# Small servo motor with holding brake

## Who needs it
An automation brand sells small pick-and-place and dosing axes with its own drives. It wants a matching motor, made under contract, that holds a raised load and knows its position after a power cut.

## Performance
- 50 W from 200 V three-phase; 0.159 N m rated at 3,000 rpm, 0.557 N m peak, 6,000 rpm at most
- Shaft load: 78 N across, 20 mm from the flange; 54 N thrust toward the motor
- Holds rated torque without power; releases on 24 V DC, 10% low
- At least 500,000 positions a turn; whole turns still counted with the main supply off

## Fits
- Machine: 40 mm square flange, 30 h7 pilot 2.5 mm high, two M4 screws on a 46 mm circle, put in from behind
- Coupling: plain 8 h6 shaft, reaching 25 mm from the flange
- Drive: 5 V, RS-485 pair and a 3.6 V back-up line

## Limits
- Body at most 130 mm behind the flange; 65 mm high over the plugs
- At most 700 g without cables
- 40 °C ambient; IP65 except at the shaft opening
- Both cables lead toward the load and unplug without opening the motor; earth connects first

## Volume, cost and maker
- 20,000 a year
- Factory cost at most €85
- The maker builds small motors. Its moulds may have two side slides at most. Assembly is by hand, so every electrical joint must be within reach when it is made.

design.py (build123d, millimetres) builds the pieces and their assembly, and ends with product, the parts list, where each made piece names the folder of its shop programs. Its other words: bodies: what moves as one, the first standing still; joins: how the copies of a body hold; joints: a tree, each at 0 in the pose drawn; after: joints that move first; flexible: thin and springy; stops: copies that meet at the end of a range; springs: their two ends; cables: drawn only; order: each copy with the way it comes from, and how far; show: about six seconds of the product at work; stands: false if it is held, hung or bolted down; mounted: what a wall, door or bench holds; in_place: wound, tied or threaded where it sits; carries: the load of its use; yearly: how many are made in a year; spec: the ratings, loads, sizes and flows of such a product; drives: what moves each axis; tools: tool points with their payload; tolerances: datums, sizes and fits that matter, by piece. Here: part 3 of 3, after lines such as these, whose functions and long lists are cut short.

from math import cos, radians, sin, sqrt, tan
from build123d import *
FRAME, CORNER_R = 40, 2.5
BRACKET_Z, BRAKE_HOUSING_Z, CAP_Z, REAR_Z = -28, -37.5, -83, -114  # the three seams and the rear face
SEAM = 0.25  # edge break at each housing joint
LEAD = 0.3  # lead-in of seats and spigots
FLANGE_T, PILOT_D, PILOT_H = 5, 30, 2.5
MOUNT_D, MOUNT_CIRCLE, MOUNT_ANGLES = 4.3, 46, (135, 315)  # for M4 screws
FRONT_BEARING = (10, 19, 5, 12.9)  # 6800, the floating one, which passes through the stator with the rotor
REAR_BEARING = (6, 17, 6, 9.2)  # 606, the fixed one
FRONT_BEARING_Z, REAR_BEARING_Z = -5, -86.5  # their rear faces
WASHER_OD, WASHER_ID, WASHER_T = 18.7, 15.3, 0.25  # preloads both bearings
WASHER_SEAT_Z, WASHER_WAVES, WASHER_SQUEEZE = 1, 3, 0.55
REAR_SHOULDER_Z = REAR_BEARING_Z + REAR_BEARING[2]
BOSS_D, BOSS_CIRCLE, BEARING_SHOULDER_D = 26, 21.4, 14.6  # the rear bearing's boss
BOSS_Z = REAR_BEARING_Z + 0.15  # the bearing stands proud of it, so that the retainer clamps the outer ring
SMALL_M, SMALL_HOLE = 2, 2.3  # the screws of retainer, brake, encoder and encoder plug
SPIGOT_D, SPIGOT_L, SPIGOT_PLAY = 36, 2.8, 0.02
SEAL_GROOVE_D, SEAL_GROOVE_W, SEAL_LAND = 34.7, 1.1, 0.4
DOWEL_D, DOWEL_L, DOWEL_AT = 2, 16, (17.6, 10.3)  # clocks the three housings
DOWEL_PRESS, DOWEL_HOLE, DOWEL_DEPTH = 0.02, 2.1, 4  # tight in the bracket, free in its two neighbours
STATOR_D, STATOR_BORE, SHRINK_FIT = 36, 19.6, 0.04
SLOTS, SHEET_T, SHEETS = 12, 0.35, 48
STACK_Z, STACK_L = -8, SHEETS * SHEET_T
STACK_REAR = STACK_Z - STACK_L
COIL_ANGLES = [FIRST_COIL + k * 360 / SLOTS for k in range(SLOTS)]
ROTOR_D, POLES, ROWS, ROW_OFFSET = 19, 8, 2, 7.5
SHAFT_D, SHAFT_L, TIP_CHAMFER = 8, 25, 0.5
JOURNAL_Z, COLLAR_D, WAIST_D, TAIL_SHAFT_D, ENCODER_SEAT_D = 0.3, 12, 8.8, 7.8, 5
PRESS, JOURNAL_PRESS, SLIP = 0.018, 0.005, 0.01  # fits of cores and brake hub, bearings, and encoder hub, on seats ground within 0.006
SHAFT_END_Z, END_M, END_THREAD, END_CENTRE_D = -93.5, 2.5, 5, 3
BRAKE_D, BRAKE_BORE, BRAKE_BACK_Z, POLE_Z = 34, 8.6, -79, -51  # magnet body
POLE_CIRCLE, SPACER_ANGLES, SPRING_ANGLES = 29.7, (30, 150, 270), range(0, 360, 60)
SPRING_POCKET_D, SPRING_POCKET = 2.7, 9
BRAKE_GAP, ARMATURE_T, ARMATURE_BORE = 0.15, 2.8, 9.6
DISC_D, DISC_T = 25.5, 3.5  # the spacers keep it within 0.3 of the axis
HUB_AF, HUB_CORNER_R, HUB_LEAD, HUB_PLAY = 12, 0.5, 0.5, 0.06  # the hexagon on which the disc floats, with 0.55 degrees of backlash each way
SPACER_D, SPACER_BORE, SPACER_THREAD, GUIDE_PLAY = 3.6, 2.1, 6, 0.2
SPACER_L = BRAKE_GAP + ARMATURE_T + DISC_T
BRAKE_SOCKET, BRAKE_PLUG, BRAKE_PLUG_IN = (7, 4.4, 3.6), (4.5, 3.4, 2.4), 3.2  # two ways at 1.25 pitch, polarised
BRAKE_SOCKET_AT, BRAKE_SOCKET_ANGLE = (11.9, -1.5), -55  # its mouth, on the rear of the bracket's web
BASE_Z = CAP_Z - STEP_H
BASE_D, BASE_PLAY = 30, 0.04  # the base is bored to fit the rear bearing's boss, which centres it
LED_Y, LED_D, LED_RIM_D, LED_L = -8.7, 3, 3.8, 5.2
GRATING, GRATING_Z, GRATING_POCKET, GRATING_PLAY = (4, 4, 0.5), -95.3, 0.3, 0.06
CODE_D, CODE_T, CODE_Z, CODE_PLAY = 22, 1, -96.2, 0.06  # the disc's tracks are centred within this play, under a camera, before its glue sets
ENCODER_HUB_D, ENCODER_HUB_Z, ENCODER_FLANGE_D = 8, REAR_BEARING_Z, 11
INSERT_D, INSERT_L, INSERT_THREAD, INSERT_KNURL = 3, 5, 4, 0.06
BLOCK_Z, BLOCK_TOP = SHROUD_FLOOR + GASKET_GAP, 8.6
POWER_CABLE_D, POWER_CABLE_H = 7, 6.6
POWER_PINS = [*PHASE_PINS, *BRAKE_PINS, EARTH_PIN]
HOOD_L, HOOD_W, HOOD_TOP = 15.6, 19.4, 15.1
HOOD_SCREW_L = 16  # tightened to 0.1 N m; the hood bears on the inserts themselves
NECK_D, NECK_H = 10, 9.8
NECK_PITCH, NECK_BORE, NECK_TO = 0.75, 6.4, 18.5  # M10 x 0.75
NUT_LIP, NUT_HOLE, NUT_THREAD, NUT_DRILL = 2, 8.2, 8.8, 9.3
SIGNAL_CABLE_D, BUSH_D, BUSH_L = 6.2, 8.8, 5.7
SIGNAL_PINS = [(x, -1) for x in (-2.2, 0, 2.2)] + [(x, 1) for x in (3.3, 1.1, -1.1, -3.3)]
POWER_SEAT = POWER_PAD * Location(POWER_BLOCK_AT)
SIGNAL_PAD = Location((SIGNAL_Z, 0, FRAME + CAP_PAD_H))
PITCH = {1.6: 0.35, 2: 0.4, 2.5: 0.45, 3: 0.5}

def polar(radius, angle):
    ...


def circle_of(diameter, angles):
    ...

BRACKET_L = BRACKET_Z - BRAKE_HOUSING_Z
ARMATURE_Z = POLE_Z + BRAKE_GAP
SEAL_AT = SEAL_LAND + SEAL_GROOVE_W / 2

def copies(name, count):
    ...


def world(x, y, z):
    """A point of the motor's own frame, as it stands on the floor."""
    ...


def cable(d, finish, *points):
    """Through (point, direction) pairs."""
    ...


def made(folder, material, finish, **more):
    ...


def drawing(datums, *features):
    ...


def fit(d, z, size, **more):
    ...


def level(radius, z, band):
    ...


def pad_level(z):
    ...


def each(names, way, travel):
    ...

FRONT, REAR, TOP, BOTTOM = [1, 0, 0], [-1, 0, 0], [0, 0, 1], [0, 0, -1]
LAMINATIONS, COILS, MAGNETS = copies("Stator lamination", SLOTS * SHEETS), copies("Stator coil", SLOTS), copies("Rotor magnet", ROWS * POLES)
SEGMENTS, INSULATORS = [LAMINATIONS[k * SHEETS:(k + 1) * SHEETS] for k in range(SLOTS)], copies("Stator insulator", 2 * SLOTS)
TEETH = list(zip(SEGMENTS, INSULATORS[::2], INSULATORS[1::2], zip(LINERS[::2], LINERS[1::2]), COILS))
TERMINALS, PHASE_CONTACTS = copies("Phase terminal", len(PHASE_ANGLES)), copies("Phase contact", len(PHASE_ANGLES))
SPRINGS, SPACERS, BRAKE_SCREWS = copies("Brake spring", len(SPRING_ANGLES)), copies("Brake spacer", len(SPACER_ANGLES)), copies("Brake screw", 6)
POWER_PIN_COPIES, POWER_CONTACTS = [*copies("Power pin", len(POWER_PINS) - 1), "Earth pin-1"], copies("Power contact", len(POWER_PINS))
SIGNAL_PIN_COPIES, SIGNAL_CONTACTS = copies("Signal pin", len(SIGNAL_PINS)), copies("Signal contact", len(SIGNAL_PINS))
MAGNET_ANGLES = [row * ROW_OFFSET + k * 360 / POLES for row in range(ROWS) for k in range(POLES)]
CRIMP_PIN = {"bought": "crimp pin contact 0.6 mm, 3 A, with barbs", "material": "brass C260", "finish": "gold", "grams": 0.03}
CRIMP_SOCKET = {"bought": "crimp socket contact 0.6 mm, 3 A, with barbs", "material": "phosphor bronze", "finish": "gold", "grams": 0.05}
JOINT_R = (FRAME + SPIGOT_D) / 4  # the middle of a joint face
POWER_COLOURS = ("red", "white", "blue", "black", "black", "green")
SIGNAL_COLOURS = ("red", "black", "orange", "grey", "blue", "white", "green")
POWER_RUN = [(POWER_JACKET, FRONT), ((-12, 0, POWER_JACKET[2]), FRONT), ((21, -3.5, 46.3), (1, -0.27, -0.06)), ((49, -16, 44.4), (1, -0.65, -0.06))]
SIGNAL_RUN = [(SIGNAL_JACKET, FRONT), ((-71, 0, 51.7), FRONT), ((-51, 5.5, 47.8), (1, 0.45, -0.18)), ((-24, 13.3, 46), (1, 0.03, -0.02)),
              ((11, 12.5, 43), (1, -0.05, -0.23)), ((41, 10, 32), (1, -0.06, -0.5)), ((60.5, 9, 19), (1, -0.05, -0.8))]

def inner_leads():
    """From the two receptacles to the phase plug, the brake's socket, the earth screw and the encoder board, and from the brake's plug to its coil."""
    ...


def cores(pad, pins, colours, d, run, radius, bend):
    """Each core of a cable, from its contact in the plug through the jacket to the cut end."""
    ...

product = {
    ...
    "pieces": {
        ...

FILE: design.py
        "Insert": {"bought": "knurled closed-end heat-set insert M2, 5 long", "material": "brass C360", "finish": "brass", "grams": 0.2,
                   "threads": [{"male": False, "d": SMALL_M, "pitch": PITCH[SMALL_M], "from": [0, 0, 0], "to": [0, 0, -INSERT_THREAD]}]},
        "Signal gasket": made("signal_gasket", "foam", "black rubber"),
        "Signal receptacle": made("signal_receptacle", "PBT-GF30 V0", "black plastic"),
        "Signal pin": CRIMP_PIN,
        "Signal plug hood": made("signal_hood", "PBT-GF30 V0", "#26282c plastic",
                                 threads=[{"male": True, "d": NECK_D, "pitch": NECK_PITCH, "from": [NECK_TO, 0, NECK_H], "to": [HOOD_L / 2 + 2 * NECK_PITCH, 0, NECK_H]}]),
        "Contact carrier": made("contact_carrier", "PBT-GF30 V0", "black plastic"),
        "Signal contact": CRIMP_SOCKET,
        "Gland bush": made("gland_bush", "rubber NBR", "#d8c22a rubber"),
        "Gland nut": made("gland_nut", "PBT-GF30 V0", "#26282c plastic",
                          threads=[{"male": False, "d": NECK_D, "pitch": NECK_PITCH, "from": [0, 0, 0], "to": [0, 0, NUT_THREAD]}]),
        "Hood screw": {"bought": f"ISO4762 M2x{HOOD_SCREW_L}", "finish": "blackened steel"},
    },
    "bodies": {
        "frame": ["Front housing-1"],
        "rotor": ["Shaft-1", *copies("Rotor core", ROWS), *MAGNETS, "Rotor binding-1", "Front bearing inner ring-1", "Rear bearing inner ring-1",
                  "Brake hub-1", "Friction disc-1", "Encoder hub-1", "Code disc-1", "Turn count magnet-1", "Hub screw-1"],  # the friction disc also floats along its hub
        "armature": ["Brake armature-1"],
    },
    "joins": [
        *[[a, b, "glue"] for segment in SEGMENTS for a, b in zip(segment, segment[1:])],  # bonding varnish
        *[[segment[0], "Stator potting-1", "glue"] for segment in SEGMENTS],  # the closed ring is also shrunk into the hot housing
        ["Stator potting-1", "Front housing-1", "glue"],
        *[join for segment, front, rear, _, coil in TEETH for join in ([front, segment[0], "glue"], [rear, segment[-1], "glue"], [coil, rear, "tie"])],
        *[[liner, coil, "glue"] for *_, liners, coil in TEETH for liner in liners],  # by the potting
        *[[coil, "Connection board-1", "solder"] for coil in COILS],
        *[[terminal, "Connection board-1", "solder"] for terminal in TERMINALS],
        ["Stator potting-1", "Connection board-1", "glue"],
        *[[contact, other, "press"] for contact, terminal in zip(PHASE_CONTACTS, TERMINALS) for other in ("Phase plug-1", terminal)],
        ["Dowel-1", "Intermediate bracket-1", "press"],
        *[[core, "Shaft-1", "press"] for core in copies("Rotor core", ROWS)],
        *[[magnet, f"Rotor core-{k // POLES + 1}", "glue"] for k, magnet in enumerate(MAGNETS)],
        *[["Rotor binding-1", magnet, "glue"] for magnet in MAGNETS],
        ["Front bearing inner ring-1", "Shaft-1", "press"], ["Rear bearing inner ring-1", "Shaft-1", "press"], ["Brake hub-1", "Shaft-1", "press"],
        ["Brake coil-1", "Brake bobbin-1", "tie"], ["Brake bobbin-1", "Brake magnet body-1", "glue"],
        ["Encoder LED-1", "Encoder base-1", "glue"], ["Encoder LED-1", "Encoder board-1", "solder"], ["Encoder grating-1", "Encoder base-1", "glue"],
        ["Code disc-1", "Encoder hub-1", "glue"], ["Turn count magnet-1", "Encoder hub-1", "glue"],
        ["Board socket-1", "Encoder board-1", "solder"],
        ["Brake socket-1", "Intermediate bracket-1", "glue"],
        ["Harness plug-1", "Board socket-1", "press"], ["Brake plug-1", "Brake socket-1", "press"],  # friction locks that come apart by hand
        *[["Power receptacle-1", pin, "press"] for pin in POWER_PIN_COPIES],
        *[["Power plug body-1", contact, "press"] for contact in POWER_CONTACTS],
        *[["Signal receptacle-1", pin, "press"] for pin in SIGNAL_PIN_COPIES],
        *[["Contact carrier-1", contact, "press"] for contact in SIGNAL_CONTACTS],
        ["Contact carrier-1", "Signal plug hood-1", "glue"],
        ["Power receptacle-1", "Intermediate bracket-1", "glue"], ["Signal receptacle-1", "Encoder cap-1", "glue"],
        ["Power plug lid-1", "Power plug body-1", "glue"],  # seals the seam
        *[[insert, "Encoder cap-1", "press"] for insert in copies("Insert", 2)],  # melted in
    ],
    "joints": [
        {"name": "brake", "type": "slide", "on": "frame", "moves": "armature", "at": world(0, 0, ARMATURE_Z), "axis": REAR, "range": [0, BRAKE_GAP]},
        {"name": "shaft", "type": "hinge", "on": "frame", "moves": "rotor", "at": world(0, 0, 0), "axis": FRONT, "after": {"brake": BRAKE_GAP}},
    ],
    "stops": [
        {"joint": "brake", "at": 0, "between": ["Brake armature-1", "Friction disc-1"]},
        {"joint": "brake", "at": BRAKE_GAP, "between": ["Brake armature-1", "Brake magnet body-1"]},
    ],
    "springs": [{"copy": spring, "from": ["frame", world(*xy, POLE_Z - SPRING_POCKET)], "to": ["armature", world(*xy, ARMATURE_Z)]}
                for spring, xy in zip(SPRINGS, circle_of(POLE_CIRCLE, SPRING_ANGLES))],
    "drives": [{"joint": "shaft", "by": ["Stator coil-1", "Rotor magnet-1"], "rated": 0.159, "peak": 0.557, "speed": 36000, "brake": True}],
    "tools": [{"on": "Shaft-1", "at": world(0, 0, 20), "payload_kg": 8}],
    # Rails, all from the servo drive's cabinet, which also holds the fuses, the winding's thermal model, the stop circuit and the brake's relay and suppressor:
    #   U, V, W   200 V three-phase, 0.61 A rated, 2.1 A peak: power cable, pins 1 to 3, phase plug, connection board, 12 coils in star
    #   brake     24 V DC, 0.23 A: power cable, pins 4 and 5, brake plug, brake coil; without it the springs hold the shaft
    #   earth     power cable, pin 6, earth lug on the intermediate bracket
    #   encoder   5 V DC, 0.1 A, 3.6 V battery, RS-485 pair and shield: encoder cable, harness, encoder board, LED
    "cables": [
        cable(POWER_CABLE_D, "#2a2c30 rubber", *POWER_RUN),
        cable(SIGNAL_CABLE_D, "#3a3b40 rubber", *SIGNAL_RUN),
        *cores(POWER_SEAT, POWER_PINS, POWER_COLOURS, 1.3, POWER_RUN, 1.7, BLOCK_TOP + 1),
        *cores(SIGNAL_PAD, SIGNAL_PINS, SIGNAL_COLOURS, 0.8, SIGNAL_RUN, 1.3, NECK_H),
        *inner_leads(),
    ],
    "order": [
        {"put": ["Front housing-1"]},
        # The die stacks a tooth's sheets as it blanks them
        *[{"group": f"tooth {k + 1}", "steps": [
            {"put": segment[:1]}, *each(segment[1:], REAR, 2), *each([front], FRONT, 5), *each([rear], REAR, 5),
            *[{"put": [liner], "from": [0, *polar(side, angle + 90)], "travel": 6} for liner, side in zip(liners, (1, -1))], {"put": [coil], "in_place": "wound"}]}
          for k, ((segment, front, rear, liners, coil), angle) in enumerate(zip(TEETH, COIL_ANGLES))],
        {"group": "stator", "steps": [
            {"put": ["@tooth 1"]}, *each([f"@tooth {k + 1}" for k in range(1, SLOTS)], REAR, 26), *each(["Connection board-1"], REAR, 5),
            {"put": TERMINALS, "from": REAR, "travel": 4}]},
        *each(["@stator"], REAR, 30),
        {"put": ["Stator potting-1"], "in_place": "poured"},
        *each(["Wave washer-1"], REAR, 35),
        {"group": "rotor", "steps": [
            {"put": ["Shaft-1"]}, *each(["Rotor core-2", "Rotor core-1"], REAR, 90),
            *[{"put": [magnet], "from": [0, *polar(1, angle)], "travel": 6} for magnet, angle in zip(MAGNETS, MAGNET_ANGLES)],
            {"put": ["Rotor binding-1"], "in_place": "wound"}, *each(["Brake hub-1"], REAR, 55),
            {"put": ["Front bearing inner ring-1", "Front bearing outer ring-1"], "from": FRONT, "travel": 32}]},
        *each(["@rotor"], REAR, 60),
        {"group": "power receptacle", "steps": [{"put": ["Power receptacle-1"]}, {"put": POWER_PIN_COPIES, "from": BOTTOM, "travel": 10}]},
        {"group": "bracket", "steps": [
            {"put": ["Intermediate bracket-1"]}, *each(["Dowel-1", "O-ring-1"], FRONT, 16), *each(["O-ring-2", "Brake socket-1"], REAR, 8),
            *each(["@power receptacle"], TOP, 10), *each(["Earth lug-1", "Toothed lock washer-1", "Earth screw-1"], FRONT, 18)]},
        *each(["@bracket"], REAR, 72),
        {"group": "phase plug", "steps": [{"put": ["Phase plug-1"]}, {"put": PHASE_CONTACTS, "from": REAR, "travel": 10}]},
        *each(["@phase plug"], REAR, 70),
        {"put": ["Brake plug-1"], "path": [[0, *polar(-BRAKE_PLUG_IN - 0.3, BRAKE_SOCKET_ANGLE + 90)], [-60, 0, 0]]},
        {"group": "brake coil", "steps": [{"put": ["Brake bobbin-1"]}, {"put": ["Brake coil-1"], "in_place": "wound"}]},
        {"group": "brake", "steps": [
            {"put": ["Brake magnet body-1"]}, *each(["@brake coil"], FRONT, 22), {"put": SPRINGS, "from": FRONT, "travel": 12},
            *each(["Brake armature-1"], FRONT, 6), {"put": SPACERS, "from": FRONT, "travel": 8}, *each(["Friction disc-1", "Brake plate-1"], FRONT, 8),
            {"put": BRAKE_SCREWS[:3], "from": FRONT, "travel": 15}]},
        {"group": "brake end", "steps": [
            {"put": ["Brake housing-1"]}, *each(["@brake"], FRONT, 46), {"put": BRAKE_SCREWS[3:], "from": REAR, "travel": 15}]},
        # The brake is plugged in and released with 24 V, so that its disc floats; the shaft is turned until the hub's flats enter
        *each(["@brake end"], REAR, 60),
        {"put": copies("Sealing washer", 2), "from": REAR, "travel": 12},
        {"put": copies("Tie screw", 2), "from": REAR, "travel": 90},
        {"put": ["Rear bearing inner ring-1", "Rear bearing outer ring-1"], "from": REAR, "travel": 18},
        *each(["Bearing retainer-1"], REAR, 10),
        {"put": copies("Retainer screw", 3), "from": REAR, "travel": 14},
        {"group": "encoder base", "steps": [{"put": ["Encoder base-1"]}, *each(["Encoder LED-1"], FRONT, 20), *each(["Encoder grating-1"], REAR, 10)]},
        *each(["@encoder base"], REAR, 14),
        {"group": "code wheel", "steps": [{"put": ["Encoder hub-1"]}, *each(["Code disc-1", "Turn count magnet-1"], REAR, 5)]},
        *each(["@code wheel", "Hub screw-1"], REAR, 16),
        {"group": "encoder board", "steps": [{"put": ["Encoder board-1"]}, *each(["Board socket-1"], REAR, 5)]},
        *each(["@encoder board"], REAR, 6),
        {"put": copies("Encoder screw", 2), "from": REAR, "travel": 28},
        *each(["Harness plug-1"], REAR, 8),
        *each(["Cap gasket-1"], REAR, 28),
        {"group": "signal receptacle", "steps": [{"put": ["Signal receptacle-1"]}, {"put": SIGNAL_PIN_COPIES, "from": BOTTOM, "travel": 10}]},
        {"group": "cap", "steps": [{"put": ["Encoder cap-1"]}, {"put": copies("Insert", 2), "from": TOP, "travel": 6}, *each(["@signal receptacle"], TOP, 10)]},
        *each(["@cap"], REAR, 28),
        {"put": copies("Cap screw", 2), "from": REAR, "travel": 42},
        *each(["Power gasket-1", "Signal gasket-1"], TOP, 10),
        {"group": "power plug", "steps": [
            {"put": ["Power plug body-1"]}, {"put": POWER_CONTACTS, "from": TOP, "travel": 10}, *each(["Power cable grommet-1", "Power plug lid-1"], TOP, 12)]},
        *each(["@power plug"], TOP, 12),
        {"put": copies("Lock screw", 2), "from": TOP, "travel": 18},
        {"group": "contacts", "steps": [{"put": ["Contact carrier-1"]}, {"put": SIGNAL_CONTACTS, "from": TOP, "travel": 10}]},
        {"group": "signal plug", "steps": [{"put": ["Signal plug hood-1"]}, *each(["@contacts"], BOTTOM, 10), *each(["Gland bush-1", "Gland nut-1"], FRONT, 16)]},
        *each(["@signal plug"], TOP, 12),
        {"put": copies("Hood screw", 2), "from": TOP, "travel": 22},
    ],
    "show": [
        {"move": {"brake": BRAKE_GAP}, "seconds": 0.5},
        {"move": {"shaft": 1080}, "seconds": 2.5},
        {"move": {"shaft": 900}, "seconds": 0.8},
        {"move": {"shaft": 0}, "seconds": 1.8},
        {"move": {"brake": 0}, "seconds": 0.5},
    ],
    # Held so, the wave washer is squeezed 0.28 to 0.7, the code disc runs 0.15 to 0.53 from the grating, and the brake's gap is 0.1 to 0.2
    "tolerances": {
        "Front housing": drawing([(JOINT_R, 0, 0), (PILOT_D / 2, 0, PILOT_H / 2), (*DOWEL_AT, BRACKET_Z + DOWEL_DEPTH / 2)],
                                 fit(PILOT_D, PILOT_H / 2, "h7"), fit(FRONT_BEARING[1], FRONT_BEARING_Z / 2, "H7", position=0.03, ra=0.8),
                                 fit(STATOR_D, STACK_Z - STACK_L / 2, "H7", position=0.03), level(WASHER_ID / 2, WASHER_SEAT_Z, 0.03),
                                 level(JOINT_R, BRACKET_Z, 0.03), pad_level(STACK_REAR)),

        "Intermediate bracket": drawing([(JOINT_R, 0, 0), ((SPIGOT_D - SPIGOT_PLAY) / 2, 0, SPIGOT_L - 2 * LEAD), (*DOWEL_AT, -BRACKET_L / 2)],
                                        fit(SPIGOT_D - SPIGOT_PLAY, SPIGOT_L - 2 * LEAD, "h6"),
                                        fit(SPIGOT_D - SPIGOT_PLAY, 2 * LEAD - SPIGOT_L - BRACKET_L, "h6", position=0.02),
                                        *[fit(SEAL_GROOVE_D, z, "h9") for z in (SEAL_AT, -BRACKET_L - SEAL_AT)],
                                        level(JOINT_R, -BRACKET_L, 0.02), pad_level(SEAM * 2 - BRACKET_L)),
        "Brake housing": drawing([(JOINT_R, 0, 0), (SPIGOT_D / 2, 0, -SPIGOT_L / 2), (*DOWEL_AT, -DOWEL_DEPTH / 2)],
                                 fit(SPIGOT_D, -SPIGOT_L / 2, "H7"),
                                 fit(REAR_BEARING[1], REAR_SHOULDER_Z - BRAKE_HOUSING_Z - REAR_BEARING[2] / 2, "H7", position=0.03, ra=0.8),
                                 fit(BOSS_D, (BASE_Z + BOSS_Z) / 2 - BRAKE_HOUSING_Z, "h7", position=0.03),
                                 level(REAR_BEARING[1] / 2 - 0.5, REAR_SHOULDER_Z - BRAKE_HOUSING_Z, 0.03),
                                 level(BOSS_D / 2 - 0.6, BOSS_Z - BRAKE_HOUSING_Z, 0.03), level(BASE_D / 2, BASE_Z - BRAKE_HOUSING_Z, 0.03)),
        "Shaft": drawing([((FRONT_BEARING[0] + JOURNAL_PRESS) / 2, 0, FRONT_BEARING_Z / 2), ((REAR_BEARING[0] + JOURNAL_PRESS) / 2, 0, REAR_SHOULDER_Z - 2),
                          ((REAR_BEARING[0] + TAIL_SHAFT_D) / 4, 0, REAR_SHOULDER_Z)],
                         fit(SHAFT_D, SHAFT_L / 2, "h6", position=0.02, ra=0.8), fit(ENCODER_SEAT_D - SLIP, (REAR_BEARING_Z + SHAFT_END_Z) / 2, "h5", position=0.01),
                         level(COLLAR_D / 2 - 0.5, FRONT_BEARING_Z, 0.04)),
        "Encoder hub": drawing([(ENCODER_HUB_D / 2 - 0.5, 0, 0), (ENCODER_SEAT_D / 2, 0, -ENCODER_SEAT_D / 2)],
                               fit(ENCODER_SEAT_D, -ENCODER_SEAT_D / 2, "H6"), level(ENCODER_FLANGE_D / 2 - 0.5, CODE_Z - ENCODER_HUB_Z, 0.02)),
        "Encoder base": drawing([(BASE_D / 2 - 1, 0, 0), ((BOSS_D + BASE_PLAY) / 2, 0, (BOSS_Z - BASE_Z) / 2)],
                                fit(BOSS_D + BASE_PLAY, (BOSS_Z - BASE_Z) / 2, "H8"),
                                {"at": [GRATING[0] / 2 - 0.2, LED_Y + GRATING[1] / 2 - 0.2, GRATING_Z - BASE_Z], "place": 0.05}),
        "Brake spacer": drawing([((SPACER_D + SPACER_BORE) / 4, 0, 0)], level((SPACER_D + SPACER_BORE) / 4, SPACER_L, 0.015)),
        "Brake armature": drawing([(HUB_AF, 0, 0)], level(HUB_AF, ARMATURE_T, 0.015)),
        "Friction disc": drawing([(DISC_D / 2 - 1, 0, 0)], level(DISC_D / 2 - 1, DISC_T, 0.02)),
    },
    "carries": [{"on": ["Shaft-1"], "newtons": 78}],
    "stands": False,
    "mounted": ["Front housing-1"],
    "spec": {
        "size": [SHAFT_L - REAR_Z, FRAME, None], "grams": 600, "volts": 200, "watts": 50, "rpm": 6000, "ambient": 40,
        "ip": 65,  # but for the shaft's opening, which only the bearing's seals shut
        "mates": [["Front housing-1", f"PCD {MOUNT_CIRCLE}"]],
        "loads": [{"on": "Shaft-1", "newtons": 78, "way": BOTTOM, "at": world(0, 0, 20)}, {"on": "Shaft-1", "newtons": 54, "way": REAR, "at": world(0, 0, SHAFT_L)},
                  {"joint": "shaft", "newton_metres": 0.557}],
    },
}
